Subject: racing quadcopters for our halls

We run indoor drone-racing halls and rent craft by the hour to people who fly through video goggles. We need our own four-inch-class FPV racing quadcopter, 3,000 a year, because bought ones don't survive our customers. They hit gates, nets and carpet all day. A bent craft we can take out of service, but splinters on the floor we can't accept. Push up or down with 60 N at any motor and nothing should stay bent. In flight each rotor mounting must carry 3.9 N of thrust.

It flies on the packs we already own: four lithium cells, 14.8 V (16.8 V full), 450 mAh, 55 g, 62 x 28 x 17 mm, with an XT30 plug good for 15 A steady and 30 A in bursts. Without the pack it should weigh no more than 104 g, so 159 g in flight. Full thrust should be at least six times its flying weight. A heat lasts two and a half minutes, at about 133 W on average.

With propellers fitted it must lie in our 240 mm square charging trays. Our spare propellers sit on a 1.5 mm pin with two M2 screws 5 mm apart. Our spare cameras have a 14 mm wide case with an M2 thread in each side. Staff must be able to set the camera anywhere from 10 to 50 degrees up. Video is on 5.8 GHz, the radio on 2.4 GHz.

The halls are dry, 5 to 35 °C, and pilots stand behind nets. We'd like a factory cost below 130 euros without the pack, and repairs that replace only what broke.

---

**What the brief asks of each rotor**

At 159 g the craft weighs 1.56 N, so six times its weight is 9.4 N, or 2.3 N a rotor. I aim for 3 N, because the mass may grow. The structure is sized for 3.9 N of thrust and for the 60 N push at a motor, which is the harder case. The pack holds 0.45 × 14.8 = 6.7 Wh, or 3.0 minutes at 133 W.

**How far apart the motors stand**

A true X gives all four rotors the same lever. With 100 mm propellers the tray allows 140 mm between neighbours, or 198 mm on the diagonal. The free arm would then be about 72 mm long instead of 55, and (72/55)³ = 2.2 times as soft. At 141 mm the discs would touch. I take 165 mm. Neighbouring discs clear each other by 16.7 mm, and the swept square is 217 mm.

**A frame that bends and doesn't splinter**

Separate arms would be quicker to replace, but they need a second centre plate. One of 27 x 65 x 2 mm in aluminium adds about 10 g before its screws. So the frame is one 4 mm plate, and a bent arm costs the whole plate.

Carbon laminate would weigh about 21 g against an estimated 30 g in aluminium. It also costs several times as much by area and breaks into splinters. The price aim and the carpet decide for 7075-T6, milled and anodised. Pockets 3 mm deep under the camera, under the speed controller's tail and along the arms remove 2.6 cm³, or 7 g. Their corners have a 2 mm radius and the arm grooves are 3.6 mm wide, so ordinary small cutters reach everything from above.

The grooved arm is the weak section: 6 mm wide, with a 1 mm floor and two 1.2 mm walls. Its section modulus is 7.9 mm³. At the groove's inner end, 43 mm from the motor, thrust gives 3.9 × 43 / 7.9 = 21 MPa. Yield at 500 MPa comes at 500 × 7.9 / 43 = 92 N. The notch where the groove ends lowers that to an estimated 76 N.

**Thrust from a 14 mm stator**

Each propeller sits directly on an outrunner motor, because a gear would add mass and another part to strip. The winding is rated 3800 rpm a volt, which is 2.5 mN m an ampere. At the 12 A limit it gives 30 mN m, which I expect to turn the propeller at 27,000 rpm for 3 N. That takes 27,000 / 3800 + 12 × 0.14 = 8.8 V, so a sagging pack still has voltage in hand.

The stator is 14 mm across and 4 mm high, with nine teeth against twelve magnets. Eleven stamped sheets of 0.35 mm fill it, where 0.2 mm would need nineteen. That serves the price but costs iron loss at 27,000 / 60 × 6 = 2,700 Hz.

The magnets sit in a steel ring, because the aluminium bell carries no flux. The wall behind them is 0.76 mm. With about 1 T in the gap it carries 1.0 × 1.5 × 5 / (0.76 × 6) = 1.65 T, just below saturation.

**How the thrust reaches the arm**

The propeller pulls on the bell, and the bell on a 2.02 mm shaft seat pressed into a 2.00 mm hole. From the shaft the load goes through a clip and shim to the lower bearing, and so to a step in the motor base. Four M2 screws hold the base to the arm. The press fit should hold about 90 N at its loosest. The two 2 x 5 x 2.5 mm bearings stand 9.6 mm apart between centres.

Base, bell, ring and shaft are turned, so that seats that must run true can be cut together. The shaft is hardened and ground.

**Propellers as consumables**

They are moulded in PA6, one tool for each hand. Polycarbonate keeps its stiffness in damp air, but nylon flows more easily into 0.4 mm edges and takes knocks well. Two screws release a propeller, on the pin and spacing of the customer's spares.

**Three boards instead of one**

One board for everything would be lighter. Three let a hall replace a dead video transmitter and keep the rest. Speed controller, flight controller and transmitter stand on four M2 screws on a 16 mm square. Nuts clamp steel tubes on these screws, and the boards ride on the tubes in silicone grommets, which keep motor vibration from the gyro.

At full thrust the pack gives 4 × 12 × 8.8 / 14.8 = 28.5 A. Below 14.1 V, which a sagging pack may well reach, that would pass the plug's 30 A, so the flight controller takes the throttle back above 30 A. A short would escape that limit and draw whatever the pack can give, so a 30 A fuse in glued heat-shrink is soldered between the plug and the red lead.

**Where pack and camera go**

A pack inside the canopy would raise the roof by at least its 17 mm. It goes under the frame instead, on two 3 mm rubber pads that keep it off the 1.3 mm screw heads and 1.6 mm nuts, with a strap through two slots.

The canopy is one TPU moulding. At 3,000 a year plus spares a tool pays against printing, and there are no layers to split. It asks for 1 degree of draft and a shape open downward. Its cheeks squeeze the camera, two screws fix the tilt, and wedges inside stop it at 5 and 55 degrees.

**Leads in reach of the blades**

Three 1.4 mm leads run from each motor along its arm under a sawn PVC profile 3.6 mm high, well below the propeller. The profile grips 2 mm of each splice sleeve; whether that keeps a tug off the winding is to be tested. A cable tie through the tail relieves the two power leads. Camera and receiver leads have slack loops, so that the canopy can be laid aside while still plugged in.

**Building and repairing it**

Rotors and stators are built first and joined with shim and clip. Motors are screwed on from below, then come sleeves and covers. The stack screws, tubes and boards follow, with the leads soldered as the stack grows. The plug comes after them, with its fuse already soldered on. Camera, receiver and antenna go into the canopy, which is plugged in and held by four screws. Propellers, pads and strap come last. A motor change means two propeller screws, one cover, four motor screws and three solder joints.

**Check against the brief**

- Tray, 240 mm: met, 217 mm.
- Mass, 104 g: missed. I estimate 118 g, so 173 g in flight. A carbon plate would still leave about 109 g. Guards, the plug's holder and the pack's shield will add to the mass. Would the halls take a heavier craft, if thrust and heat still meet the brief?
- Thrust, six times the weight: 4 × 3 / 1.70 = 7.1 on paper, to be tested, also with the pack sagging.
- Heat of 2.5 minutes: not shown. At 133 W it takes 5.5 Wh, 83% of the pack; at 173 g about 133 × (173/159)^1.5 = 151 W, or 94%. That runs lithium cells too low. The craft must get lighter, or the halls be asked about shorter heats.
- 3.9 N a rotor: the arm sees 21 MPa. The press fit's 90 N is an estimate, to be tested.
- 60 N at a motor: 76 N estimated for the arm, to be tested. So are the clip and the small bearings, which take the push if it lands on the bell. Their ratings must first be checked against 60 N, and larger ones fitted if needed.
- No splinters: the frame bends. The propellers are to be tested.
- Camera, 10 to 50 degrees: met, 5 to 55.
- Pack: met, 160 mm of strap for about 100 mm of girth. Plug: met, 151 / 14.8 = 10 A steady, bursts limited to 30 A. Spare propellers and cameras: met, 1.5 mm pin, M2 screws 5 mm apart, 14 mm camera bay.
- 5.8 GHz video and 2.4 GHz radio: provided. Range and transmitter power are to be tested.
- Dry halls, 5 to 35 °C: motor and board temperatures are to be tested.
- Repairs: met for boards, motors and propellers, missed for a single arm. Would the halls accept a new plate for a bent arm, or rather carry 10 g more, before screws, for separate arms?
- Cost, 130 euros: not costed, to be worked out before release.

Weak spots that stay open:

- The arms should ring near 200 Hz, or 12,000 rpm, just above the hover at about 10,000. Rotor balance matters, and if the gyro still suffers, the arms must be stiffer.
- The stator teeth reach saturation, so torque per ampere needs a test.
- The speed controller sheds an estimated 10 W at full current and relies on the propellers' draught. Its heavy copper pads will be slow to solder.
- The motors are open to carpet fluff. They need screens or a cleaning routine.
- Upright shut-off faces in the canopy's tool will wear.
- The plug is the main supply's only isolator. At full thrust the fuse behind it runs at 28.5 / 30 = 95% of its rating, or more as the pack sags, so it must be tested to carry that and to open on a short.
- Behind its fuse the plug hangs 19 mm past the tail, between the rear propellers: 3 mm clear of their discs sideways and 8 mm below the blades. Only the leads hold it there. It needs a holder on the tail, which isn't in the model yet, and then a test that a crash or a hard turn can't swing it into them.
- The pack hangs bare under the frame, so hard landings hit its cells. It needs a shield, not yet drawn.

Weak spot I don't accept:

- Propeller guards: missed, the model has none. Each propeller needs one that keeps fingers off the blades, inside the 11 mm the tray leaves on each side. Its mass, and what it takes from thrust and flying time, must be worked out.

I won't release the model that follows without guards. The halls' answers on mass and arms must come before frames are ordered.

design.py (build123d, millimetres) builds the pieces and their assembly, and ends with product, the parts list, where each made piece names the folder of its shop programs. Its other words: bodies: what moves as one, the first standing still; joins: how the copies of a body hold; joints: a tree, each at 0 in the pose drawn; holds_by: the pair that keeps a setting, or hand, or load; stops: copies that meet at the end of a range; cables: drawn only; order: each copy with the way it comes from, and how far; show: about six seconds of the product at work; in_place: wound, tied or threaded where it sits; yearly: how many are made in a year; spec: the ratings, loads, sizes and flows of such a product; drives: what moves each axis; tools: tool points with their payload; balances: it walks, flies, swims or balances. Part 1 of 2:

FILE: design.py
"""Four-inch FPV racing quadcopter. The nose points to -y; heights are measured from the underside of the frame."""
import math

from build123d import *


# Frame: one plate
WHEELBASE = 165  # between diagonal motors
MOTOR_AT = WHEELBASE / 2 * math.sin(math.radians(45))
FRAME_T = 4
ARM_W = 6
ARM_EDGE = ARM_W / 2 / math.sin(math.radians(45))
WAIST = 13.2  # half width
NOSE, NOSE_HALF = -31.4, 13.7
NOTCH, NOTCH_OUT, NOTCH_IN = 1.9, 5.3, 3.6  # recess in the nose, which the canopy's chin continues
TAIL, TAIL_HALF = 33.2, 10.2
PAD_LOBES = [(-3.4, -7.6, 3), (2.7, -7.6, 2.5), (2.8, -2.8, 2), (8.4, -2.8, 0.5), (10.3, 1.9, 0.4)]  # half a motor pad: x, y outward, corner radius
PAD_THROAT = (3.2, 3.2, 4)
CLEAR = 2.2  # hole for M2
CLIP_HOLE = 4.8
TIE_HOLE = (13.5, -11.8)
STRAP_SLOT_X, STRAP_SLOT = 9.5, (2.2, 12.6)
WINDOW = (10, 10)  # lightening hole under the stack
POCKET_DEPTH, POCKET_CORNER = 3, 2  # the plate is aluminium, so it is pocketed where canopy, stack and wire covers hide it
POCKETS = [[(7.6, -27.4), (7.6, -11.8)], [(6.6, 11.8), (11.6, 21)]]  # right halves, under the camera and behind the stack
GROOVE_FROM, GROOVE_L, GROOVE_W = 11.5, 33, 3.6
NOSE_SCREW = (11, -28.3)
TAIL_TIE_Y, TAIL_TIE_HOLE, TIE_W, TIE_T, TIE_HEAD = 25.8, 3, 2.5, 1, (3.5, 4.5, 4.5)  # relieves the power leads' solder joints
POST = (7.6, 30)
POST_D, POST_L, POST_THREAD = 3.5, 25, 6

# Screws: M2 button heads in the form of ISO 7380; nuts in the form of ISO 4032 and ISO 4035
M2, M2_PITCH, M2_TAP = 2, 0.4, 1.6
HEAD_D, HEAD_H, HEAD_KEY = 3.5, 1.3, 1.3
NUT_AF, NUT_H, THIN_NUT_H = 4, 1.6, 1
PUSH_FIT = 0.04  # by which a plug is tight in its socket
SHORT_SCREW, FRAME_SCREW, LONG_SCREW, STACK_SCREW = 4, 7, 8, 24

# Motor 1404, from its mounting face; four M2 on a 9 mm circle
MOUNT_R = 4.5
LEAD_IN, LEAD_STEP = 0.3, 0.17  # chamfers of 30 degrees: along the axis, and across it
BASE_R, BASE_H, BASE_LOBE, BASE_ROOT = 7.2, 3, 4, 2
TUBE_D, TUBE_TOP, STATOR_SEAT_D = 6.4, 12.1, 6.9
TUBE_FLAT, SLIP = 2.95, 0.02  # the flat clocks the sheets to each other and to the leads; play for glue
BEARING_BORE, BEARING_D, BEARING_W, BEARING_STEP_D = 2, 5, 2.5, 4.2  # MR52ZZ
BEARING_SEAT_D = BEARING_D - 0.01  # light press fit
BALL_CIRCLE, BALL_D = 3.5, 0.8
BEARING_Z = (0, TUBE_TOP - BEARING_W)
STATOR_D, STATOR_H, STATOR_Z, TEETH = 14, 4, 6.3, 9
SHEET_T, SHEETS = 0.35, 11
SHEET_PITCH = (STATOR_H - SHEET_T) / (SHEETS - 1)
STATOR_BORE, YOKE_R, TOOTH_W, SHOE_R, SLOT_MOUTH = TUBE_D + 2 * SLIP, 4, 1.4, 6.4, 1.2
COAT, COAT_R = 0.12, (3.6, 6.8)  # epoxy in the slots and on both ends of the core
COIL_R, COIL_SIDE, COIL_END = (4.2, 6.1), (0.75, 1.4), (1, 1.4)  # at the root and at the shoe
AIR_GAP, POLES, MAGNET_T, MAGNET_H, MAGNET_ARC = 0.2, 12, 0.6, 5, 24
MAGNET_R = STATOR_D / 2 + AIR_GAP
RING_D, RING_H, RING_TOP = 17.16, 6, 10.8  # its wall carries the flux from magnet to magnet, and its press fit the torque, also in a hot bell
BED_R, BED_DEPTH, BED_ARC = MAGNET_R + MAGNET_T + SLIP, 0.25, MAGNET_ARC + 0.6  # each magnet has a bed in the ring; the ribs between keep them apart
RING_BORE = 2 * (BED_R - BED_DEPTH)
BELL_D, BELL_BORE, BELL_LIP, BELL_WIDEST, BELL_FLOOR, SEAT_Z, SEAT_D = 19.5, 17.1, 4.6, 8.6, 12.4, 15.4, 7.8
BELL_LIP_R, BELL_SHOULDER, BELL_CROWN = 8.9, (8.4, 13), (5, 14.9)
BELL_STOP_R, BELL_FLOOR_R = 7.45, 6.7  # the ledge that ring and magnets stop on
BELL_LEAD_STEP = 0.12  # a flatter lead-in for the ring, which leaves a land on the lip
VENTS, VENT_R, VENT_D, SLIT_R, SLIT_W, SLIT_TURN = 5, 6, 4, (5.2, 6.8), 2, 90
SHAFT_D, PILOT_D, PILOT_L, SHAFT_END = BEARING_BORE - 0.01, 1.5, 5, -1.7  # slides through the bearings
BELL_HOLE, SHAFT_SEAT_D, SHAFT_SEAT_TOP = 2, 2.02, SEAT_Z - 0.6  # H7/u6, pressed in from below; this fit carries the propeller's thrust
COLLAR_D = 2.8  # stops the press on the bell's floor, and stands on the upper bearing's inner ring
SHIM_D, SHIM_T = 2.8, 0.3
CLIP_GROOVE_D, CLIP_GROOVE_W, CLIP_D, CLIP_T = 1.5, 0.5, 4, 0.4  # DIN 6799 1.5

# Propeller, from the bell's seat; T-mount: 1.5 pilot, two M2 at 5
PROP_D, PROP_HOLE_X = 100, 2.5
HUB_A, HUB_B, HUB_H, HUB_SINK_D, HUB_SINK, DRAFT = 5.7, 3.6, 5.8, 3.9, 0.5, 1
PILOT_HOLE = PILOT_D + 0.05
BLADE = [  # radius; y and z of the leading edge; y and z of the trailing edge; thickness. The root swells into the hub: 110 N at 31,000 rpm stress it with 16 MPa
    (2.6, 2.4, 3.8, -3.0, 0.7, 3.2),
    (5, 1.9, 5.0, -2.8, 0.6, 3),
    (6.8, 2.3, 6.1, -3.0, 0.5, 2.6),
    (9.5, 3.3, 7.2, -3.4, 0.4, 2.1),
    (13, 4.4, 8.1, -4.1, 0.4, 1.7),
    (17, 4.9, 7.8, -4.6, 0.4, 1.45),
    (22, 5.1, 6.8, -4.7, 0.5, 1.25),
    (28, 5.0, 5.5, -4.4, 0.7, 1.05),
    (35, 4.4, 4.2, -3.9, 1.0, 0.9),
    (41, 3.8, 3.4, -3.6, 1.3, 0.8),
    (46, 3.2, 3.0, -3.3, 1.5, 0.7),
    (48.6, 2.6, 2.8, -3.1, 1.6, 0.7),
    (PROP_D / 2, 0.9, 2.5, -2.7, 1.7, 0.65)]
AEROFOIL = [(0, 0, 0), (0.2, 0.44, 0.36), (0.45, 0.83, 0.84), (0.7, 1, 0.97), (0.88, 0.83, 0.58), (0.97, 0.47, 0.17), (1, 0, 0)]  # shares of chord, thickness and camber, from the trailing edge
BLADE_EDGE, BLADE_CAMBER = 0.4, 0.04
ROTORS = {  # corner, sense seen from above, angle of the blades to x
    "front right": ((-1, -1), -1, 49),
    "front left": ((1, -1), 1, -47),
    "rear left": ((1, 1), -1, 46),
    "rear right": ((-1, 1), 1, -45)}

# Motor leads on the arm, measured from the motor
LEAD_D, TAIL_D = 1.4, 0.45  # each tail of the winding is spliced to its lead in a sleeve of its own
SPLICE_FROM, SPLICE_L, SPLICE_D = 7, 6, 1.65  # the cover grips the ends of these sleeves, and so relieves the tails
COVER_FROM, COVER_L, COVER_W, COVER_H, COVER_EDGE, COVER_SLIT = 11, 41.5, 6.6, 3.6, 1.6, 2
SLEEVE_FROM, SLEEVE_L, SLEEVE_WALL = 6, 4.8, 0.3

# Stack: M2 on a 16 mm square. A nut clamps each screw to the frame, and a thin nut clamps a spacer tube on it; the boards ride on the tubes in grommets
STACK = 16
GROMMET_D, GROMMET_NECK, GROMMET_BELOW, GROMMET_ABOVE, GROMMET_SQUEEZE = 4.5, 3.4, 2.7, 1.6, 0.2  # its flanges as fitted, and what each gives
BOARD_T, BOARD_GAP = 1.2, GROMMET_BELOW + GROMMET_ABOVE
SPACER_Z = FRAME_T + NUT_H
SPACER_D, SPACER_WALL, SPACER_H = 2.5, 0.2, 3 * (BOARD_T + BOARD_GAP)
ESC_Z, FC_Z, VTX_Z = (SPACER_Z + GROMMET_BELOW + k * (BOARD_T + BOARD_GAP) for k in range(3))
BOARD_HALF, BOARD_FRONT, BOARD_BACK, BOARD_CORNER = 11.7, -10.8, 11.6, 1.5
ESC_FRONT, ESC_BACK, ESC_TAIL_HALF, ESC_TAB_X, ESC_TAB_Y = -12.8, 19.2, 9, 15.9, 6.9
PHASE_PAD_X, PHASE_PAD_Y, PHASE_HOLE = 14.3, (5.25, 3.15, 1.05), 1.25
BATTERY_PAD, BATTERY_HOLE = (4.6, 16.6), 2
CAP_D, CAP_L, CAP_PITCH, CAP_LEG, CAP_HOLE, CAP_PAD_Y, CAP_Y = 6.3, 11, 2.5, 0.5, 0.8, 17.4, 21
LINK_PITCH, LINK_PINS, LINK_PIN = 1.27, 5, 0.4  # two-row board-to-board connectors
LINK_SOCKET_H, LINK_HEADER_H, LINK_DEPTH, LINK_PIN_L = 2.2, 1.5, 2.1, 2.3  # the bodies stay 0.6 apart, so that the grommets carry the boards
LINK_AT = (0, -8.2)
CAMERA_SOCKET, SOCKET_SIZE, PLUG_SIZE, SH_PITCH = (0, -8.4), (6, 2.9, 4.25), (5, 1.9, 4.6), 1  # JST SH, four ways
RECEIVER_SOCKET = (-2, 7)  # JST SH, three ways, lying with its mouth to the rear
COAX_AT, COAX_TURN, USB_Y = (3.9, 8.6), 148, 8.9
UFL_D, UFL_H, UFL_BASE, UFL_PLUG_D, UFL_MATED = 2, 1.25, (2.6, 2.6, 0.35), 2.8, 2.5  # Hirose U.FL

# Camera: 14 mm nano case
CAMERA_Y, CAMERA_Z, CAMERA_TILT, TILT_RANGE = -19.5, 19.3, 35, (5, 55)
CAMERA_W, CAMERA_L, CAMERA_THREAD = 14, 8, 3
LENS_D, LENS_FRONT, LENS_NECK_D, LENS_RING_L, GLASS_D, GLASS_RISE = 12, 11, 8, 3.5, 10.2, 0.8
IRIS_D, PUPIL_D, SEAM, SENSOR_BOARD = 3.8, 1.4, 0.25, (-2.8, -1.6)  # the sensor's board shows between two seams of the case

# Canopy
HULL = [  # y; half width; half width of the roof; height of the roof
    (-32, 8.8, 7.8, 26.0),
    (-23, 8.7, 7.4, 29.6),
    (-15, 8.6, 6.6, 31.9),
    (-7, 8.7, 6.1, 33.4),
    (2, 9.3, 6.4, 33.9),
    (11, 9.5, 7.3, 33.4),
    (19, 8.4, 6.9, 32.3),
    (27, 7.8, 6.6, 31.1)]
HULL_EDGE, WALL = 2.8, 1.5
LEAN = math.tan(math.radians(DRAFT))
CHIN_TOP, CHIN_BACK = (-27.8, 13.4), -26
CHIN_RECESS, CHIN_RIBS, CHIN_RIB = 0.7, 4, (1.1, 0.3)  # the recess's depth at the top; width and height of its ribs
CHEEK_FRONT = [CHIN_TOP, (-25.6, 19.5), (-22.4, 25.6), (-18.6, 29.8), (-14.6, 32.4)]
CHEEK_GRIP = 0.1  # by which each soft cheek is drawn into the camera's case
ROOF_FRONT, DECK_FRONT = -14.6, 10.3
ARCH_Z, EAR_Z = 24.5, FRAME_T + POST_L
SIDE_ARCH = [(-20.5, FRAME_T, 0), (-14.5, 12, 8), (-9.5, ARCH_Z, 2), (7, ARCH_Z, 15), (21, EAR_Z, 3)]
FLARE = [(FRAME_T, -25.6, 11.6, -21), (12, -25.6, 12.5, -15), (22, -23.5, 13.5, -10.2), (28.2, -16, 8.9, -10.5)]  # z; y of the front; x and y of the ridge
FOOT_T, FOOT_R = 2.4, 2.7
EAR_T, SINK, SINK_D, DISH_D = 2, 0.8, 3.8, 4
EAR = [(7.7, 19, 0), (11.5, 29.6, 1.2), (9.4, 33.2, 1.2), (5, 34.2, 0)]
ANTENNA_RIM, ANTENNA_LEAN = (29.3, 37.7), 45
ANTENNA_D, ANTENNA_L, ANTENNA_OUT, HOLDER_D = 10.4, 16, 7.5, 13.2
HOLDER_BORE = ANTENNA_D - 0.4  # it stretches over the cap
FIN = [(-2, 33, 34, 2.4), (8, 32.6, 35.6, 3), (16, 32, 38.2, 3.8), (24, 38, 42.8, 4), (29, 43.6, 45.7, 1.8)]  # y; z of its root and of its crest; width at the root
FIN_CREST = 1.2
RIB = [(12, 6.7, 32.8), (18, 6.4, 33.8), (24.5, 5.6, 36)]  # outside each scoop, up to the holder: y; x and z of its crest
SCOOP, SCOOP_SIZE = (3.9, 15.6), (3.8, 10)
STOP_L, STOP_H = 4.8, 3  # wedge inside each cheek that ends the tilt

# Receiver and supply
RECEIVER, RECEIVER_Y, RECEIVER_SEAT_Z, TAPE_T = (11, 12, 3), 3.5, 31.7, 0.8  # under the roof, where its antenna is clear of frame, pack and boards
RECEIVER_Z = RECEIVER_SEAT_Z - TAPE_T - RECEIVER[2]
PACK_Y, PACK_KG = 0, 0.055  # the pilot's pack, 62 x 28 x 17, goes under the strap, where it balances
GRIP, GRIP_CORNER, GRIP_Y = (20, 14, 3), 2, (-18.2, 17)  # keep the pack off the screw heads and the nose's nuts
STRAP_W, STRAP_T, STRAP_LOOP = 10, 1, 26
XT30_W, XT30_H, XT30_L, XT30_SPIGOT, XT30_WALL, XT30_PITCH, XT30_PIN = 10.2, 5.2, 12, 5, 0.7, 5, 2  # Amass XT30
FUSE = (3.8, 12, 3.8)  # in its heat-shrink, between the plug's back and the red lead
XT30_Y, POWER_X, POWER_Z = 52, 3.7, 9.35  # the leads lie on the capacitor's shoulders, under the way of the USB plug
POWER_D, SIGNAL_D, COAX_D = 2.3, 0.6, 1.1
BEND = 3.4  # radius of a lead's bends, in diameters
LIFT = GRIP[2]  # the frame's underside above the floor

UP = (Align.CENTER, Align.CENTER, Align.MIN)
DOWN = (Align.CENTER, Align.CENTER, Align.MAX)


def rounded(corners):
    """The face inside corners (x, y, radius)."""
    runs = []
    for before, (x, y, r), after in zip(corners[-1:] + corners, corners, corners[1:] + corners[:1]):
        at = Vector(x, y)
        a, b = (Vector(*before[:2]) - at).normalized(), (Vector(*after[:2]) - at).normalized()
        half = math.radians(a.get_angle(b)) / 2
        back = r / math.tan(half)
        runs.append((at + a * back, at + (a + b).normalized() * (r / math.sin(half) - r), at + b * back) if r else (at,))
    edges = []
    for run, following in zip(runs, runs[1:] + runs[:1]):
        if len(run) == 3:
            edges.append(Edge.make_three_point_arc(*run))
        edges.append(Edge.make_line(run[-1], following[0]))
    face = Face(Wire(edges))
    return face if face.normal_at().Z > 0 else -face


def both_sides(half):
    """A right half's corners, and their mirror image."""
    return half + [(-x, *rest) for x, *rest in reversed(half)]


def pairs(x, y):
    return [(x, y), (-x, y)]


STACK_HOLES = pairs(STACK / 2, -STACK / 2) + pairs(STACK / 2, STACK / 2)
MOTOR_CENTRES = [(sx * MOTOR_AT, sy * MOTOR_AT) for (sx, sy), _, _ in ROTORS.values()]
MOUNT_HOLES = [(MOUNT_R, 0), (0, MOUNT_R), (-MOUNT_R, 0), (0, -MOUNT_R)]
FRAME_HOLES = [*STACK_HOLES, *pairs(*NOSE_SCREW), *pairs(*POST), *pairs(*TIE_HOLE), *((x + u, y + v) for x, y in MOTOR_CENTRES for u, v in MOUNT_HOLES)]
TIE_HALF = POWER_X + POWER_D / 2
TAIL_TIE_HOLES = pairs(TIE_HALF + TIE_T / 2, TAIL_TIE_Y)
PHASE_PADS = [(sx * PHASE_PAD_X, sy * y) for (sx, sy), _, _ in ROTORS.values() for y in PHASE_PAD_Y]


# Airframe

def frame_outline():
    pad = [(MOTOR_AT + x, MOTOR_AT + y, r) for x, y, r in [*PAD_LOBES, PAD_THROAT, *((y, x, r) for x, y, r in reversed(PAD_LOBES))]]
    pad[0], pad[-1] = (pad[0][1] + ARM_EDGE, pad[0][1], pad[0][2]), (pad[-1][0], pad[-1][0] + ARM_EDGE, pad[-1][2])
    inner_root = [(WAIST, 7.8, 2), (19.6, 19.6 - ARM_EDGE, 6)]
    outer_root = (19, 19 + ARM_EDGE, 3)
    nose = [(NOTCH_IN, NOSE + NOTCH, 1.2), (NOTCH_OUT, NOSE, 0.5), (12.1, NOSE, 0.8), (NOSE_HALF, -28.6, 1), (NOSE_HALF, -21.4, 1.2)]
    front_arm = [(x, -y, r) for x, y, r in reversed([*inner_root, *pad, outer_root])]
    tail = [(TAIL_HALF, outer_root[1], 2.5), (TAIL_HALF, TAIL, 3)]
    return rounded(both_sides([*nose, *front_arm, *inner_root, *pad, outer_root, *tail]))


def frame_cutouts():
    with BuildSketch() as cutouts:
        with Locations(*pairs(STRAP_SLOT_X, 0)):
            SlotOverall(STRAP_SLOT[1], STRAP_SLOT[0], rotation=90)
        RectangleRounded(*WINDOW, POCKET_CORNER)
    return cutouts.sketch


def frame_pockets():
    with BuildSketch() as pockets:
        add([rounded(both_sides([(x, y, POCKET_CORNER) for x, y in half])) for half in POCKETS])
        with PolarLocations(WHEELBASE / 2 - GROOVE_FROM - GROOVE_L / 2, len(ROTORS), 45):
            SlotOverall(GROOVE_L, GROOVE_W)
    return pockets.sketch


def make_frame():
    with BuildPart() as frame:
        extrude(frame_outline(), amount=FRAME_T)
        extrude(frame_cutouts(), amount=FRAME_T, mode=Mode.SUBTRACT)
        extrude(Plane.XY.offset(FRAME_T) * frame_pockets(), amount=-POCKET_DEPTH, mode=Mode.SUBTRACT)
        with Locations(*FRAME_HOLES):
            Hole(CLEAR / 2)
        with Locations(*MOTOR_CENTRES):
            Hole(CLIP_HOLE / 2)
        with Locations(*TAIL_TIE_HOLES):
            Hole(TAIL_TIE_HOLE / 2)
    return frame.part


def cover_section():
    with BuildSketch() as section:
        add(rounded(both_sides([(COVER_W / 2, 0, 0.4), (COVER_W / 2, COVER_H, COVER_EDGE)])))
        with Locations((0, COVER_H / 2)):
            RectangleRounded(3 * SPLICE_D, SPLICE_D - PUSH_FIT, 0.6, mode=Mode.SUBTRACT)
        Rectangle(COVER_SLIT, COVER_H, mode=Mode.SUBTRACT)
    return section.sketch


def make_wire_cover():
    with BuildPart() as cover:
        extrude(Plane.YZ * cover_section(), amount=COVER_L)
    return cover.part


def make_lead_sleeve():
    with BuildPart() as sleeve:
        with BuildSketch(Plane.YZ), Locations((0, COVER_H / 2)):
            SlotCenterToCenter(2 * SPLICE_D, SPLICE_D + 2 * SLEEVE_WALL)
            SlotCenterToCenter(2 * SPLICE_D, SPLICE_D, mode=Mode.SUBTRACT)
        extrude(amount=SLEEVE_L)
    return sleeve.part


def make_splice_sleeve():
    return make_ring(LEAD_D, SPLICE_D, SPLICE_L)


def hull(wall=0):
    """The canopy's outer body, or with a wall the room inside it."""
    sections = []
    for y, half, roof, top in HULL:
        half, roof, top = max(half - wall, CAMERA_W / 2) if y < 15 else half - wall, roof - wall / 2, top - wall
        edge = HULL_EDGE - wall
        side = [(half + (top - edge) * LEAN, 0), (half, top - edge), (roof + (half - roof) * 0.65, top - edge * 0.35), (roof, top)]
        sections.append(Wire.make_polygon([(x, y, z) for x, z in both_sides(side)]))
    return Solid.make_loft(sections)


def stacked(*levels):
    """A body through level outlines (z, corners)."""
    return Solid.make_loft([Wire.make_polygon([(x, y, z) for x, y in corners]) for z, corners in levels], ruled=True)


def across(corners):
    """A side view's face, drawn through the canopy's whole width."""
    return Solid.extrude(Plane.YZ.offset(-20) * rounded(corners), (40, 0, 0))


ANTENNA_PLANE = Plane((0, *ANTENNA_RIM), x_dir=(1, 0, 0), z_dir=(0, math.sin(math.radians(ANTENNA_LEAN)), math.cos(math.radians(ANTENNA_LEAN))))
ANTENNA_FOOT = ANTENNA_PLANE.offset(ANTENNA_OUT - ANTENNA_L)
CHEEK_OUT = CAMERA_W / 2 + WALL
CHEEK_IN = CAMERA_W / 2 - CHEEK_GRIP - (CAMERA_Z - CHIN_TOP[1]) * LEAN  # at the chin's top
CHEEK_PLANES = [Plane((side * CHEEK_OUT, CAMERA_Y, CAMERA_Z), z_dir=(side, 0, 0)) for side in (1, -1)]


def tilt_stop():
    """The wedge, in y and z, on whose two faces the back of the camera's case lies at the ends of its range."""
    low, high = (math.radians(tilt) for tilt in TILT_RANGE)
    lean, reach = (low + high) / 2, CAMERA_L / 2 / math.cos((high - low) / 2)
    y, z = CAMERA_Y + reach * math.cos(lean), CAMERA_Z - reach * math.sin(lean)
    end, top, foot = y + STOP_L * math.sin(high), z + STOP_L * math.cos(high), CHIN_TOP[1]
    return rounded([(y, z, 0), (y - (z - foot) * math.tan(low), foot, 0), (ROOF_FRONT + 1, foot, 0), (end + 0.4, top - 2, 0), (end + 0.4, top, 0), (end, top, 0)])


def canopy_room():
    """What is open downward: the room under the roof, with a flat for the receiver; the bay under the camera; the room for the boards."""
    roof = hull(WALL) & across([(ROOF_FRONT, 0, 0), (22, 0, 0), (22, EAR_Z, 0), (DECK_FRONT + 0.1, EAR_Z, 0), (DECK_FRONT, RECEIVER_SEAT_Z, 0), (ROOF_FRONT, RECEIVER_SEAT_Z, 0)])
    more = CHIN_TOP[1] * LEAN
    bay = stacked((0, both_sides([(CHEEK_IN + more, CHIN_BACK - more), (CHEEK_IN + more, ROOF_FRONT)])), (CHIN_TOP[1], both_sides([(CHEEK_IN, CHIN_BACK), (CHEEK_IN, ROOF_FRONT)])))
    boards = stacked(*((z, both_sides([(BOARD_HALF + wider, BOARD_FRONT - 0.6 - (ARCH_Z - z) * LEAN), (BOARD_HALF + wider, 0)])) for z, wider in ((ESC_Z, 0.8), (VTX_Z + 2.4, 0.5), (ARCH_Z, -1.2))))
    return roof + bay + boards


def camera_bay():
    return stacked(*((z, both_sides([(CHEEK_IN + (z - CHIN_TOP[1]) * LEAN, y) for y in (2 * NOSE, ROOF_FRONT)])) for z in (CHIN_TOP[1], 40)))


def antenna_bore():
    with BuildPart() as bore, Locations(ANTENNA_FOOT):
        Cylinder(HOLDER_BORE / 2, ANTENNA_L, align=UP)
    return bore.part


def holder_window():
    """Under the holder's hood, which the core forms through it; the antenna's lead leaves this way"""
    _, y, z = ANTENNA_FOOT.origin
    half, front = HOLDER_BORE / 2 + 0.3, y - HOLDER_BORE / 2 * math.cos(math.radians(ANTENNA_LEAN)) - 0.3
    with BuildPart() as window:
        with BuildSketch(Plane.XY.offset(EAR_Z - 1)):
            add(rounded(both_sides([(half, front, 3), (half, ANTENNA_RIM[0], 0)])))
        extrude(amount=ANTENNA_L + 2, taper=DRAFT)
        add(across([(front, 0, 0), (ANTENNA_RIM[0], 0, 0), (*ANTENNA_RIM, 0), (y, z, 0), (front, z + y - front, 0)]) + antenna_bore(), mode=Mode.INTERSECT)
    return window.part


def camera_screw_seat(cheek):
    with BuildPart() as seat:
        with Locations(cheek):
            Cone(DISH_D / 2, DISH_D / 2 + 3.6, 4.5, align=UP)
            Cylinder(CLEAR / 2, WALL + 0.3, align=DOWN)
    return seat.part


def antenna_holder():
    (rim_y, rim_z), r = ANTENNA_RIM, HOLDER_D / 2
    with BuildPart() as holder:
        levels = ((EAR_Z, 0.02), (rim_z, 0.15))  # a foot fills the overhang
        for z, less in levels:
            with BuildSketch(Plane((0, rim_y, z))):
                Ellipse(r - less, r * math.cos(math.radians(ANTENNA_LEAN)) - less)
        loft()
        add(stacked(*((z, both_sides([(r - less - 0.05, DECK_FRONT), (r - less - 0.05, rim_y)])) for z, less in levels)))
        add(across([(rim_y - rim_z + EAR_Z, EAR_Z, 0), (rim_y + rim_z - EAR_Z, EAR_Z, 0), (rim_y, rim_z, 0)]), mode=Mode.INTERSECT)
        with Locations(ANTENNA_PLANE):
            Cylinder(r, 2 * HOLDER_D, align=DOWN)
        split(bisect_by=Plane.XY.offset(EAR_Z))
    return holder.part


def make_canopy():
    flare = stacked(*((z, [(6, front), (8.5, front), (x, ridge), (x - 0.3, ridge + 1.2), (8, ridge + 3), (6, ridge + 3)]) for z, front, x, ridge in FLARE))  # widens the cheek over the front of the stack
    rib = Solid.make_loft([Wire.make_polygon([(x - 0.9, y, EAR_Z + 2), (x + 1, y, EAR_Z + 2), (x + 0.3, y, z), (x - 0.3, y, z)]) for y, x, z in RIB], ruled=True)
    with BuildPart() as canopy:
        add(hull())
        with BuildSketch(Plane.YZ):  # the side view
            with BuildLine():
                Polyline(CHEEK_FRONT[-1], (ROOF_FRONT, 40), (34, 40), (34, FRAME_T), (NOSE, FRAME_T), CHIN_TOP)
                Spline(*CHEEK_FRONT)
            make_face()
            add(rounded([*SIDE_ARCH, (40, EAR_Z, 0), (40, 0, 0), (SIDE_ARCH[0][0], 0, 0)]), mode=Mode.SUBTRACT)
        extrude(amount=20, both=True, mode=Mode.INTERSECT)
        add([flare, flare.mirror(Plane.YZ), rib, rib.mirror(Plane.YZ)])
        add(canopy_room(), mode=Mode.SUBTRACT)
        add(camera_bay(), mode=Mode.SUBTRACT)
        with BuildSketch(Plane.XY.offset(FRAME_T)):  # feet
            foot = rounded([(8, NOSE + 1.6, 0), (10.2, NOSE + 0.3, 1), (NOSE_SCREW[0] + FOOT_R, NOSE + 0.3, FOOT_R), (NOSE_SCREW[0] + FOOT_R, -27, 3), (11.4, -21.2, 0), (8, -21.2, 0)])
            add([foot, foot.mirror(Plane.YZ)])
        extrude(amount=FOOT_T)
        chin = [(FRAME_T, NOSE, NOTCH), (CHIN_TOP[1], CHIN_TOP[0], CHIN_RECESS)]
        add(stacked(*((z, both_sides([(NOTCH_OUT + 2, front - 2), (NOTCH_OUT, front - 0.02), (NOTCH_IN, front + deep)])) for z, front, deep in chin)), mode=Mode.SUBTRACT)
        with GridLocations(2 * NOTCH_IN / CHIN_RIBS, 0, CHIN_RIBS, 1):
            add(stacked(*((z, both_sides([(CHIN_RIB[0] / 4, front + deep - CHIN_RIB[1]), (CHIN_RIB[0] * 0.6, front + deep + 0.1)])) for z, front, deep in chin)))
        extrude(Plane.XY.offset(EAR_Z) * rounded(both_sides(EAR)), amount=EAR_T)
        for x, y in pairs(*SCOOP):  # air scoops beside the fin
            for z, more in ((EAR_Z, 0), (EAR_Z + 6, 0.2)):
                with BuildSketch(Plane((x, y, z))):
                    Ellipse(SCOOP_SIZE[0] / 2 + more, SCOOP_SIZE[1] / 2 + more)
            loft(mode=Mode.SUBTRACT)
        add(antenna_holder())
        add(Solid.make_loft([Wire.make_polygon([(x, y, z) for x, z in both_sides([(wide / 2, root), (wide / 2 - 0.15, (root + crest) / 2), (FIN_CREST / 2, crest)])]) for y, root, crest, wide in FIN], ruled=True))
        add([antenna_bore(), holder_window(), *(camera_screw_seat(cheek) for cheek in CHEEK_PLANES)], mode=Mode.SUBTRACT)
        for x, y, z, thick in [(*hole, FRAME_T, FOOT_T) for hole in pairs(*NOSE_SCREW)] + [(*hole, EAR_Z, EAR_T) for hole in pairs(*POST)]:
            with Locations((x, y, z + thick - SINK)):
                Cylinder(CLEAR / 2, thick - SINK, align=DOWN, mode=Mode.SUBTRACT)
                Cone(SINK_D / 2, SINK_D / 2 + 10 * LEAN, 10, align=UP, mode=Mode.SUBTRACT)
        for side in (1, -1):
            extrude(Plane.YZ.offset(side * (CAMERA_W / 2 + 0.6)) * tilt_stop(), amount=-side * (STOP_H + 0.6))
    return canopy.part


# Motor

def base_outline():
    half = BASE_LOBE / 2
    quarter = [(BASE_R, -half, half - 0.2), (BASE_R, half, half - 0.2), (half + 0.5, half + 0.5, BASE_ROOT)]
    return rounded([(*tuple(Vector(x, y).rotate(Axis.Z, turn))[:2], r) for turn in range(0, 360, 90) for x, y, r in quarter])


def turned(profile):
    """The body of revolution of a profile (r, z)."""
    with BuildPart() as body:
        with BuildSketch(Plane.XZ):
            with BuildLine():
                Polyline(*profile, close=True)
            make_face()
        revolve()
    return body.part


def make_motor_base():
    seat, tube = BEARING_SEAT_D / 2, TUBE_D / 2
    lower_seat = [(seat + LEAD_STEP, 0), (seat, LEAD_IN), (seat, BEARING_W), (BEARING_STEP_D / 2, BEARING_W)]
    with BuildPart() as base:
        extrude(base_outline(), amount=BASE_H)
        Cylinder(STATOR_SEAT_D / 2, STATOR_Z, align=UP)
        add(turned([(0, STATOR_Z), (tube, STATOR_Z), (tube, TUBE_TOP - LEAD_IN), (tube - LEAD_STEP, TUBE_TOP), (0, TUBE_TOP)]))
        with Locations((TUBE_FLAT, 0, STATOR_Z)):
            Box(TUBE_D, TUBE_D, TUBE_TOP, align=(Align.MIN, Align.CENTER, Align.MIN), mode=Mode.SUBTRACT)
        add(turned([(0, 0), *lower_seat, *((r, TUBE_TOP - z) for r, z in reversed(lower_seat)), (0, TUBE_TOP)]), mode=Mode.SUBTRACT)
        with Locations(*MOUNT_HOLES):
            Cylinder(M2 / 2, BASE_H, align=UP, mode=Mode.SUBTRACT)
    return base.part


def stator_slot():
    """Corners of the slot that lies on +x, from the yoke out through its mouth."""
    turn = 180 / TEETH
    on_tooth = lambda along: tuple(Vector(along, TOOTH_W / 2).rotate(Axis.Z, -turn))[:2]
    mouth = math.sqrt(SHOE_R ** 2 - SLOT_MOUTH ** 2 / 4)
    half = [(*on_tooth(YOKE_R), 0.25), (*on_tooth(SHOE_R - 0.1), 0.2), (mouth + 0.1, -SLOT_MOUTH / 2, 0), (STATOR_D / 2 + 0.6, -SLOT_MOUTH / 2, 0)]
    return half + [(x, -y, r) for x, y, r in reversed(half)]


def stator_bore():
    with BuildSketch() as bore:
        Circle(STATOR_BORE / 2)
        with Locations((TUBE_FLAT + SLIP, 0)):
            Rectangle(TUBE_D, TUBE_D, align=(Align.MIN, Align.CENTER), mode=Mode.SUBTRACT)
    return bore.sketch


def make_lamination():
    with BuildPart() as sheet:
        with BuildSketch():
            Circle(STATOR_D / 2)
            add(stator_bore(), mode=Mode.SUBTRACT)
            with PolarLocations(0, TEETH, 180 / TEETH):
                add(rounded(stator_slot()), mode=Mode.SUBTRACT)
        extrude(amount=SHEET_T)
    return sheet.part


def make_core_coat():
    slot = rounded(stator_slot())
    inside_coat = Face(slot.outer_wire().offset_2d(-COAT))
    with BuildPart() as coat:
        for opening, beyond, mode in ((inside_coat, COAT, Mode.ADD), (slot, 0, Mode.SUBTRACT)):
            with BuildSketch(Plane.XY.offset(STATOR_H / 2)):
                Circle(COAT_R[1])
                Circle(COAT_R[0], mode=Mode.SUBTRACT)
                with PolarLocations(0, TEETH, 180 / TEETH):
                    add(opening, mode=Mode.SUBTRACT)
            extrude(amount=STATOR_H / 2 + beyond, both=True, mode=mode)
    return coat.part


def make_winding():
    with BuildPart() as coil:
        for r, side, end in zip(COIL_R, COIL_SIDE, COIL_END):
            with BuildSketch(Plane.YZ.offset(r)), Locations((0, STATOR_H / 2)):
                RectangleRounded(TOOTH_W + 2 * side, STATOR_H + 2 * end, side + 0.3)
        loft()
        with Locations((0, 0, STATOR_H / 2)):
            Box(STATOR_D, TOOTH_W + 2 * COAT, STATOR_H + 2 * COAT, mode=Mode.SUBTRACT)
    with BuildPart() as winding:
        with PolarLocations(0, TEETH):
            add(coil.part)
        with BuildSketch(Plane.XY.offset(-0.7)):  # crossovers from coil to coil
            Circle(COIL_R[0] + 0.6)
            Circle(COIL_R[0] + 0.1, mode=Mode.SUBTRACT)
        extrude(amount=0.5)
    return winding.part


def bell_outside():
    """The bell's outer profile (r, z), from the lip to the seat."""
    with BuildLine() as line:
        widest = (BELL_D / 2, BELL_WIDEST)
        TangentArc(widest, (BELL_LIP_R, BELL_LIP), tangent=(0, -1))
        flank = TangentArc(widest, BELL_SHOULDER, tangent=(0, 1))
        TangentArc(BELL_SHOULDER, BELL_CROWN, tangent=flank % 1)
        Polyline(BELL_CROWN, (SEAT_D / 2, BELL_CROWN[1]), (SEAT_D / 2, SEAT_Z))
    return line.edges()


BELL_INSIDE = [(BELL_HOLE / 2 + LEAD_STEP, BELL_FLOOR), (BELL_FLOOR_R, BELL_FLOOR), (BELL_STOP_R, BELL_FLOOR - 1), (BELL_STOP_R, RING_TOP), (BELL_BORE / 2, RING_TOP),
               (BELL_BORE / 2, BELL_LIP + LEAD_IN), (BELL_BORE / 2 + BELL_LEAD_STEP, BELL_LIP)]


def bell_slits():
    with BuildSketch() as slits:
        with PolarLocations(sum(SLIT_R) / 2, VENTS, SLIT_TURN):
            SlotCenterToCenter(SLIT_R[1] - SLIT_R[0], SLIT_W)
    return slits.sketch


def make_bell():
    with BuildPart() as bell:
        with BuildSketch(Plane.XZ):
            with BuildLine():
                add(bell_outside())
                Polyline((SEAT_D / 2, SEAT_Z), (BELL_HOLE / 2, SEAT_Z), (BELL_HOLE / 2, BELL_FLOOR + LEAD_IN), *BELL_INSIDE, (BELL_LIP_R, BELL_LIP))
            make_face()
        revolve()
        with PolarLocations(VENT_R, VENTS, SLIT_TURN + 180 / VENTS):
            Hole(VENT_D / 2)
        extrude(bell_slits(), amount=SEAT_Z, mode=Mode.SUBTRACT)
        with Locations(*pairs(PROP_HOLE_X, 0)):
            Hole(M2 / 2)
    return bell.part


def magnet_beds():
    with BuildSketch() as beds:
        Circle(BED_R)
        with PolarLocations(0, POLES, 180 / POLES):
            Polygon((0, 0), *(tuple(Vector(RING_D, 0).rotate(Axis.Z, side * (180 / POLES - BED_ARC / 2)))[:2] for side in (-1, 1)), align=None, mode=Mode.SUBTRACT)
        Circle(RING_BORE / 2)
    return beds.sketch


def make_flux_ring():
    bore, outside = RING_BORE / 2, RING_D / 2
    with BuildPart() as ring:
        add(turned([(bore, 0), (outside, 0), (outside, RING_H - LEAD_IN), (outside - LEAD_STEP, RING_H), (bore, RING_H)]))
        extrude(magnet_beds(), amount=RING_H, mode=Mode.SUBTRACT)
    return ring.part


def make_magnet():
    with BuildPart() as magnet:
        with BuildSketch(Plane.XZ), Locations((MAGNET_R, 0)):
            Rectangle(MAGNET_T, MAGNET_H, align=Align.MIN)
        revolve(revolution_arc=MAGNET_ARC)
    return magnet.part


SHAFT_BELOW = [(SHAFT_D / 2 - LEAD_STEP, SHAFT_END), (SHAFT_D / 2, SHAFT_END + LEAD_IN), (SHAFT_D / 2, TUBE_TOP), (COLLAR_D / 2, TUBE_TOP)]  # from each end to the collar
SHAFT_ABOVE = [(PILOT_D / 2 - LEAD_STEP, SEAT_Z + PILOT_L), (PILOT_D / 2, SEAT_Z + PILOT_L - LEAD_IN), (PILOT_D / 2, SHAFT_SEAT_TOP + 1.5 * LEAD_IN), (SHAFT_SEAT_D / 2, SHAFT_SEAT_TOP),
               (SHAFT_SEAT_D / 2, BELL_FLOOR), (COLLAR_D / 2, BELL_FLOOR)]


def make_shaft():
    with BuildPart() as shaft:
        add(turned([(0, SHAFT_END), *SHAFT_BELOW, *reversed(SHAFT_ABOVE), (0, SEAT_Z + PILOT_L)]))
        with BuildSketch(Plane.XY.offset(-SHIM_T)):
            Circle(SHAFT_D)
            Circle(CLIP_GROOVE_D / 2, mode=Mode.SUBTRACT)
        extrude(amount=-CLIP_GROOVE_W, mode=Mode.SUBTRACT)
    return shaft.part


def make_ring(bore, outside, height):
    with BuildPart() as ring:
        Cylinder(outside / 2, height, align=UP)
        Hole(bore / 2)
    return ring.part


def make_bearing_outer():
    """With its shields and the raceway."""
    with BuildPart() as ring:
        add(make_ring(BALL_CIRCLE - 0.5, BEARING_D, BEARING_W))
        with Locations((0, 0, BEARING_W / 2)):
            Torus(BALL_CIRCLE / 2 - 0.1, BALL_D / 2 + 0.02, mode=Mode.SUBTRACT)
    return ring.part


def make_bearing_inner():
    with BuildPart() as ring:
        add(make_ring(BEARING_BORE, BALL_CIRCLE - 0.6, BEARING_W))
        with Locations((0, 0, BEARING_W / 2)):
            Torus(BALL_CIRCLE / 2 - 0.1, BALL_D / 2)
    return ring.part


def make_shim():
    return make_ring(BEARING_BORE + 0.05, SHIM_D, SHIM_T)


def make_clip():
    with BuildPart() as clip:
        with BuildSketch():
            Circle(CLIP_D / 2)
            Circle(CLIP_GROOVE_D / 2, mode=Mode.SUBTRACT)
            Rectangle(CLIP_D, 1.28, align=(Align.MIN, Align.CENTER), mode=Mode.SUBTRACT)
        extrude(amount=CLIP_T)
    return clip.part


# Propeller

def blade_line(row, side):
    """Points across the blade from the trailing to the leading edge: its back (side 1), its face (-1) or its middle (0)."""
    r, lead_y, lead_z, trail_y, trail_z, thick = row
    chord = math.hypot(lead_y - trail_y, lead_z - trail_z)
    upright, camber = chord / (lead_y - trail_y), BLADE_CAMBER * chord * min(1, r / HUB_A / 2) ** 2
    return [Vector(r, trail_y + (lead_y - trail_y) * t, trail_z + (lead_z - trail_z) * t + camber * arch + side * upright * (BLADE_EDGE + (thick - BLADE_EDGE) * swell) / 2) for t, swell, arch in AEROFOIL]


def blade_skin(points):
    """Runs upright into the leading edge, which rounds the nose."""
    return Edge.make_spline(points, parameters=[1 - math.sqrt(1 - t) for t, _, _ in AEROFOIL])


def blade():
    sections = []
    for row in BLADE:
        back, face = blade_line(row, 1), blade_line(row, -1)
        sections.append(Wire([blade_skin(back), Edge.make_line(back[-1], face[-1]), blade_skin(face), Edge.make_line(face[0], back[0])]))
    return Solid.make_loft(sections)


def make_propeller_ccw():
    lean = HUB_H / 2 * math.tan(math.radians(DRAFT))
    with BuildPart() as propeller:
        for z, less in ((0, lean), (HUB_H / 2, 0), (HUB_H, lean)):
            with BuildSketch(Plane.XY.offset(z)):
                Ellipse(HUB_A - less, HUB_B - less)
        loft(ruled=True)
        with PolarLocations(0, 2):
            add(blade())
        Hole(PILOT_HOLE / 2)
        with Locations(*[(x, y, HUB_H) for x, y in pairs(PROP_HOLE_X, 0)]):
            CounterBoreHole(CLEAR / 2, HUB_SINK_D / 2, HUB_SINK)
    return propeller.part


def make_propeller_cw():
    with BuildPart() as propeller:
        add(mirror(make_propeller_ccw(), Plane.XZ, mode=Mode.PRIVATE))
    return propeller.part


# Boards

def esc_outline():
    return rounded(both_sides([(BOARD_HALF, ESC_FRONT, BOARD_CORNER), (BOARD_HALF, -ESC_TAB_Y, 0.5), (ESC_TAB_X, -ESC_TAB_Y, 0.5), (ESC_TAB_X, ESC_TAB_Y, 0.5),
                               (BOARD_HALF, ESC_TAB_Y, 0.5), (BOARD_HALF, BOARD_BACK + 1, BOARD_CORNER), (ESC_TAIL_HALF, ESC_BACK, BOARD_CORNER)]))


def board_outline():
    return rounded(both_sides([(BOARD_HALF, BOARD_FRONT, BOARD_CORNER), (BOARD_HALF, BOARD_BACK, BOARD_CORNER)]))


def bare_board(outline, holes=()):
    with BuildPart() as board:
        extrude(outline, amount=BOARD_T)
        for d, places in [(GROMMET_NECK, STACK_HOLES), *holes]:
            with Locations(*places):
                Hole(d / 2)
    return board.part


def make_speed_controller():
    return bare_board(esc_outline(), [(PHASE_HOLE, PHASE_PADS), (BATTERY_HOLE, pairs(*BATTERY_PAD)), (CAP_HOLE, pairs(CAP_PITCH / 2, CAP_PAD_Y))])


def make_flight_controller():
    return bare_board(board_outline())


def make_video_transmitter():
    return bare_board(board_outline())


def make_spacer():
    return make_ring(SPACER_D - 2 * SPACER_WALL, SPACER_D, SPACER_H)


def make_grommet():
    """From the board's underside, at its free length."""
    with BuildPart() as grommet:
        Cylinder(GROMMET_D / 2, GROMMET_BELOW + GROMMET_SQUEEZE, align=DOWN)
        Cylinder(GROMMET_NECK / 2, BOARD_T, align=UP)
        with Locations((0, 0, BOARD_T)):
            Cylinder(GROMMET_D / 2, GROMMET_ABOVE + GROMMET_SQUEEZE, align=UP)
        chamfer(grommet.edges().group_by(Axis.Z)[0] + grommet.edges().group_by(Axis.Z)[-1], LEAD_STEP)
        Hole(SPACER_D / 2)
    return grommet.part


LINK_SIZE = (LINK_PINS * LINK_PITCH + 0.4, 3.2)


def make_link_socket():
    with BuildPart() as socket:
        Box(*LINK_SIZE, LINK_SOCKET_H, align=UP)
        with Locations((0, 0, LINK_SOCKET_H)), GridLocations(LINK_PITCH, LINK_PITCH, LINK_PINS, 2):
            Box(LINK_PIN, LINK_PIN, LINK_DEPTH, align=DOWN, mode=Mode.SUBTRACT)
    return socket.part


def make_link_header():
    with BuildPart() as header:
        Box(*LINK_SIZE, LINK_HEADER_H, align=DOWN)
        with GridLocations(LINK_PITCH, LINK_PITCH, LINK_PINS, 2):
            Box(LINK_PIN, LINK_PIN, LINK_HEADER_H + LINK_PIN_L, align=DOWN)
    return header.part


def make_camera_socket():
    with BuildPart() as socket:
        Box(*SOCKET_SIZE, align=UP)
        with Locations((0, 0, 1)):
            Box(PLUG_SIZE[0] - PUSH_FIT, PLUG_SIZE[1] - PUSH_FIT, PLUG_SIZE[2], align=UP, mode=Mode.SUBTRACT)
    return socket.part


def make_signal_plug(ways):
    width = PLUG_SIZE[0] + (ways - 4) * SH_PITCH
    with BuildPart() as plug:
        Box(width, *PLUG_SIZE[1:], align=UP)
        with Locations((0, 0, SOCKET_SIZE[2] - 1)):
            Box(width + 2, PLUG_SIZE[1], PLUG_SIZE[2] - SOCKET_SIZE[2] + 1, align=UP)
    return plug.part


def make_receiver_socket():
    """Lies on the board, with its mouth toward +y."""
    width, height, depth = SOCKET_SIZE
    with BuildPart() as socket:
        Box(width - SH_PITCH, depth, height, align=(Align.CENTER, Align.MIN, Align.MIN))
        with Locations((0, 1, height / 2)):
            Box(PLUG_SIZE[0] - SH_PITCH - PUSH_FIT, depth, PLUG_SIZE[1] - PUSH_FIT, align=(Align.CENTER, Align.MIN, Align.CENTER), mode=Mode.SUBTRACT)
    return socket.part


def make_antenna_socket():
    with BuildPart() as socket:
        Box(*UFL_BASE, align=UP)
        Cylinder(UFL_D / 2, UFL_H, align=UP)
    return socket.part


def make_antenna_plug():
    """Stands on the socket's base; its lead leaves along y."""
    height = UFL_MATED - UFL_BASE[2]
    with BuildPart() as plug:
        Cylinder(UFL_PLUG_D / 2, height, align=UP)
        with Locations((0, 0, height)):
            Box(COAX_D + 0.4, UFL_PLUG_D, COAX_D + 0.2, align=(Align.CENTER, Align.MIN, Align.MAX))
        Cylinder(UFL_D / 2, UFL_H - UFL_BASE[2], align=UP, mode=Mode.SUBTRACT)
    return plug.part


CAP_Z = FRAME_T + CAP_D / 2

def make_capacitor():
    """Lies along y behind the speed controller; its legs rise through the board."""
    with BuildPart() as capacitor:
        with Locations(Plane((0, CAP_Y, 0), z_dir=(0, 1, 0))):
            Cylinder(CAP_D / 2, CAP_L, align=UP)
        fillet(capacitor.edges().filter_by(GeomType.CIRCLE), 0.5)
        for x, _ in pairs(CAP_PITCH / 2, 0):
            with BuildLine() as leg:
                FilletPolyline((x, CAP_Y + 0.5, 0), (x, CAP_PAD_Y, 0), (x, CAP_PAD_Y, ESC_Z + BOARD_T + 0.5 - CAP_Z), radius=0.6)
            with BuildSketch(Plane((x, CAP_Y + 0.5, 0), z_dir=(0, -1, 0))):
                Circle(CAP_LEG / 2)
            sweep(path=leg.wire())
    return capacitor.part


def make_block(size, edge):
    with BuildPart() as block:
        Box(*size, align=UP)
        fillet(block.edges(), edge)
    return block.part


def make_receiver():
    return make_block(RECEIVER, 0.8)


def make_receiver_tape():
    with BuildPart() as tape:
        Box(RECEIVER[0] - 1, RECEIVER[1] - 1, TAPE_T, align=UP)
    return tape.part


# Camera and antenna

def make_camera():
    """Looks along +z from its pivot, which lies along x."""
    with BuildPart() as camera:
        Box(CAMERA_W, CAMERA_W, CAMERA_L)
        chamfer(camera.edges().filter_by(Axis.Z), 0.4)
        chamfer(camera.edges().group_by(Axis.Z)[-1], 0.3)
        with BuildSketch(*(Plane.XY.offset(z) for z in SENSOR_BOARD)):
            Rectangle(CAMERA_W, CAMERA_W)
            Rectangle(CAMERA_W - 2 * SEAM, CAMERA_W - 2 * SEAM, mode=Mode.SUBTRACT)
        extrude(amount=-SEAM, mode=Mode.SUBTRACT)
        Cylinder(LENS_NECK_D / 2, LENS_FRONT - LENS_RING_L, align=UP)
        with Locations((0, 0, CAMERA_L / 2)):
            Cylinder(LENS_NECK_D / 2 + 1.2, 1.6, align=UP)  # lock ring
        with Locations((0, 0, LENS_FRONT)):
            Cylinder(LENS_D / 2, LENS_RING_L, align=DOWN)
        chamfer(camera.edges().group_by(Axis.Z)[-1], 0.4)
        with Locations((0, 0, LENS_FRONT)):
            Cylinder(GLASS_D / 2, 1, align=DOWN, mode=Mode.SUBTRACT)
        for side in (1, -1):
            with Locations(Plane((side * CAMERA_W / 2, 0, 0), z_dir=(side, 0, 0))):
                Cylinder(M2 / 2, CAMERA_THREAD + 0.5, align=DOWN, mode=Mode.SUBTRACT)
    return camera.part


def make_lens():
    with BuildPart() as lens:
        with BuildSketch(Plane.XZ):
            with BuildLine():
                Polyline((0, 0.7 + GLASS_RISE), (0, 0), (GLASS_D / 2, 0), (GLASS_D / 2, 0.7))
                TangentArc((0, 0.7 + GLASS_RISE), (GLASS_D / 2, 0.7), tangent=(1, 0))
            make_face()
        revolve()
        with BuildSketch(Plane.XY.offset(0.7 + GLASS_RISE)):  # the rim of the inner glass, and the pupil
            Circle(IRIS_D / 2)
            Circle(IRIS_D / 2 - SEAM, mode=Mode.SUBTRACT)
            Circle(PUPIL_D / 2)
        extrude(amount=-2 * SEAM, mode=Mode.SUBTRACT)
    return lens.part


def make_antenna():
    with BuildPart() as antenna:
        Cylinder(ANTENNA_D / 2, ANTENNA_L, align=UP)
        fillet(antenna.edges().group_by(Axis.Z)[-1], 1.8)
        chamfer(antenna.edges().group_by(Axis.Z)[0], 0.5)
    return antenna.part


# Supply

def make_grip_pad():
    with BuildPart() as pad:
        with BuildSketch():
            RectangleRounded(*GRIP[:2], GRIP_CORNER)
        extrude(amount=GRIP[2])
    return pad.part


def make_strap():
    """A band over the frame and down through its slots, closed in a flat loop underneath."""
    inner, half = STRAP_SLOT_X - STRAP_T / 2, STRAP_LOOP / 2
    outside = [(half, -GRIP[2], 1.4), (half, 0, 1.4), (inner + STRAP_T, 0, 0), (inner + STRAP_T, FRAME_T + STRAP_T, STRAP_T)]
    inside = [(half - STRAP_T, STRAP_T - GRIP[2], 0.4), (half - STRAP_T, -STRAP_T, 0.4), (inner, -STRAP_T, 0.8), (inner, FRAME_T, 0)]
    with BuildPart() as strap:
        with BuildSketch(Plane.XZ):
            add(rounded(both_sides(outside)))
            add(rounded(both_sides(inside)), mode=Mode.SUBTRACT)
        extrude(amount=STRAP_W / 2, both=True)
    return strap.part


def make_cable_tie():
    """Round the power leads, the capacitor and the tail between its two holes."""
    top = POWER_Z + POWER_D / 2
    with BuildPart() as tie:
        with BuildSketch(Plane.XZ):
            add(rounded(both_sides([(TIE_HALF + TIE_T, -TIE_T, TIE_T), (TIE_HALF + TIE_T, top + TIE_T, POWER_D / 2 + TIE_T)])))
            add(rounded(both_sides([(TIE_HALF, 0, 0), (TIE_HALF, top, POWER_D / 2)])), mode=Mode.SUBTRACT)
        extrude(amount=TIE_W / 2, both=True)
        with Locations((-TIE_HALF, 0, FRAME_T + 0.5)):
            Box(*TIE_HEAD, align=(Align.MAX, Align.CENTER, Align.MIN))
    return tie.part


def xt30_section(less=0):
    half, high = XT30_W / 2 - less, XT30_H / 2 - less
    return Plane.XZ * rounded([(-half, -high, 0.4), (half, -high, high - 0.3), (half, high, high - 0.3), (-half, high, 0.4)])


def make_power_plug():
    with BuildPart() as plug:
        extrude(xt30_section(), amount=-XT30_L)
        extrude(xt30_section(XT30_WALL).moved(Pos(0, XT30_L)), amount=XT30_SPIGOT, mode=Mode.SUBTRACT)
        with BuildSketch(Plane.XZ.offset(XT30_SPIGOT - XT30_L)), Locations(*pairs(XT30_PITCH / 2, 0)):
            Circle(XT30_PIN / 2)
        extrude(amount=0.5 - XT30_SPIGOT)
    return plug.part


def make_fuse():
    return make_block(FUSE, 0.6)


# Fasteners

def make_screw(length):
    with BuildPart() as screw:
        with BuildSketch(Plane.XZ):
            with BuildLine():
                Polyline((0.95, HEAD_H), (0, HEAD_H), (0, -length), (M2 / 2 - 0.2, -length), (M2 / 2, 0.2 - length), (M2 / 2, 0), (HEAD_D / 2, 0), (HEAD_D / 2, 0.3))
                RadiusArc((HEAD_D / 2, 0.3), (0.95, HEAD_H), -1.8)
            make_face()
        revolve()
        with BuildSketch(Plane.XY.offset(HEAD_H)):
            RegularPolygon(HEAD_KEY / 2, 6, major_radius=False)
        extrude(amount=-0.9, mode=Mode.SUBTRACT)
    return screw.part


def make_nut(height=NUT_H):
    with BuildPart() as nut:
        Cylinder(NUT_AF / 2 + 0.3, height, align=UP)
        chamfer(nut.edges().filter_by(GeomType.CIRCLE), 0.25)
        with BuildSketch():
            RegularPolygon(NUT_AF / 2, 6, major_radius=False)
        extrude(amount=height, mode=Mode.INTERSECT)
        Hole(M2 / 2)
    return nut.part


def make_standoff():
    with BuildPart() as standoff:
        Cylinder(POST_D / 2, POST_L, align=UP)
        chamfer(standoff.edges().filter_by(GeomType.CIRCLE), 0.2)
        with Locations((0, 0, 0), (0, 0, POST_L - POST_THREAD - 1)):
            Cylinder(M2 / 2, POST_THREAD + 1, align=UP, mode=Mode.SUBTRACT)
    return standoff.part


# Places
DECK = Pos(0, 0, LIFT)
FLIP = Rot(180, 0, 0)
STATORS = [DECK * Pos(x, y, FRAME_T) for x, y in MOTOR_CENTRES]
BELLS = [stator * Rot(0, 0, angle) for stator, (_, _, angle) in zip(STATORS, ROTORS.values())]
ARMS = [stator * Rot(0, 0, math.degrees(math.atan2(-y, -x))) for stator, (x, y) in zip(STATORS, MOTOR_CENTRES)]  # x runs inward along the arm
SENSES = [sense for _, sense, _ in ROTORS.values()]
CAMERA = DECK * Pos(0, CAMERA_Y, CAMERA_Z) * Rot(90 - CAMERA_TILT, 0, 0)
ANTENNA = DECK * ANTENNA_FOOT.location
RECEIVER_PLUG = DECK * Pos(RECEIVER_SOCKET[0], RECEIVER_SOCKET[1] + 1, VTX_Z + BOARD_T + SOCKET_SIZE[1] / 2) * Rot(-90, 0, 0)

if __name__ == "__main__":
    base, lamination, winding, bell, flux_ring, magnet, shaft = make_motor_base(), make_lamination(), make_winding(), make_bell(), make_flux_ring(), make_magnet(), make_shaft()
    coat, outer_ring, inner_ring, shim, clip = make_core_coat(), make_bearing_outer(), make_bearing_inner(), make_shim(), make_clip()
    propeller_cw, propeller_ccw, cover, sleeve, splice = make_propeller_cw(), make_propeller_ccw(), make_wire_cover(), make_lead_sleeve(), make_splice_sleeve()
    frame_screw, long_screw, stack_screw, short_screw = (make_screw(length) for length in (FRAME_SCREW, LONG_SCREW, STACK_SCREW, SHORT_SCREW))
    nut, thin_nut, standoff, spacer, grommet = make_nut(), make_nut(THIN_NUT_H), make_standoff(), make_spacer(), make_grommet()
    grip_pad, link_socket, link_header = make_grip_pad(), make_link_socket(), make_link_header()
    assembly = Compound(children=[
        DECK * make_frame(),  # Frame-1
        DECK * make_canopy(),  # Canopy-1
        *[arm * Pos(COVER_FROM, 0) * cover for arm in ARMS],  # Wire cover
        *[arm * Pos(SLEEVE_FROM, 0) * sleeve for arm in ARMS],  # Lead sleeve
        *[arm * Pos(SPLICE_FROM, n * SPLICE_D, COVER_H / 2) * Rot(0, 90, 0) * splice for arm in ARMS for n in (-1, 0, 1)],  # Splice sleeve
        *[stator * base for stator in STATORS],  # Motor base
        *[stator * Pos(0, 0, STATOR_Z + k * SHEET_PITCH) * lamination for stator in STATORS for k in range(SHEETS)],  # Lamination
        *[stator * Pos(0, 0, STATOR_Z) * coat for stator in STATORS],  # Core coat
        *[stator * Pos(0, 0, STATOR_Z) * winding for stator in STATORS],  # Winding
        *[stator * Pos(0, 0, z) * outer_ring for stator in STATORS for z in BEARING_Z],  # Bearing outer ring
        *[stator * Pos(0, 0, z) * inner_ring for stator in STATORS for z in BEARING_Z],  # Bearing inner ring
        *[stator * Pos(x, y, -FRAME_T) * FLIP * frame_screw for stator in STATORS for x, y in MOUNT_HOLES],  # Motor screw
        *[rotor * bell for rotor in BELLS],  # Bell
        *[rotor * Pos(0, 0, RING_TOP - RING_H) * flux_ring for rotor in BELLS],  # Flux ring
        *[rotor * Rot(0, 0, k * 360 / POLES - MAGNET_ARC / 2) * Pos(0, 0, RING_TOP - MAGNET_H) * magnet for rotor in BELLS for k in range(POLES)],  # Magnet
        *[rotor * shaft for rotor in BELLS],  # Shaft
        *[rotor * Pos(0, 0, -SHIM_T) * shim for rotor in BELLS],  # Shim
        *[rotor * Pos(0, 0, -SHIM_T - CLIP_GROOVE_W + 0.05) * clip for rotor in BELLS],  # Clip
        *[rotor * Pos(0, 0, SEAT_Z) * propeller_cw for rotor, sense in zip(BELLS, SENSES) if sense < 0],  # Propeller CW
        *[rotor * Pos(0, 0, SEAT_Z) * propeller_ccw for rotor, sense in zip(BELLS, SENSES) if sense > 0],  # Propeller CCW
        *[rotor * Pos(x, y, SEAT_Z + HUB_H - HUB_SINK) * long_screw for rotor in BELLS for x, y in pairs(PROP_HOLE_X, 0)],  # Propeller screw
        *[DECK * Pos(x, y) * FLIP * stack_screw for x, y in STACK_HOLES],  # Stack screw
        *[DECK * Pos(x, y, FRAME_T) * nut for x, y in STACK_HOLES],  # Frame nut
        *[DECK * Pos(x, y, SPACER_Z) * spacer for x, y in STACK_HOLES],  # Spacer
        *[DECK * Pos(x, y, z) * grommet for z in (ESC_Z, FC_Z, VTX_Z) for x, y in STACK_HOLES],  # Grommet
        *[DECK * Pos(x, y, SPACER_Z + SPACER_H) * thin_nut for x, y in STACK_HOLES],  # Stack nut
        DECK * Pos(0, 0, ESC_Z) * make_speed_controller(),  # Speed controller-1
        DECK * Pos(0, 0, FC_Z) * make_flight_controller(),  # Flight controller-1
        DECK * Pos(0, 0, VTX_Z) * make_video_transmitter(),  # Video transmitter-1
        *[DECK * Pos(*LINK_AT, z + BOARD_T) * link_socket for z in (ESC_Z, FC_Z)],  # Stack socket
        *[DECK * Pos(*LINK_AT, z) * link_header for z in (FC_Z, VTX_Z)],  # Stack header
        DECK * Pos(*CAMERA_SOCKET, VTX_Z + BOARD_T) * make_camera_socket(),  # Camera socket-1
        DECK * Pos(*CAMERA_SOCKET, VTX_Z + BOARD_T + 1) * make_signal_plug(4),  # Camera plug-1
        DECK * Pos(*RECEIVER_SOCKET, VTX_Z + BOARD_T) * make_receiver_socket(),  # Receiver socket-1
        RECEIVER_PLUG * make_signal_plug(3),  # Receiver plug-1
        DECK * Pos(*COAX_AT, VTX_Z + BOARD_T) * make_antenna_socket(),  # Antenna socket-1
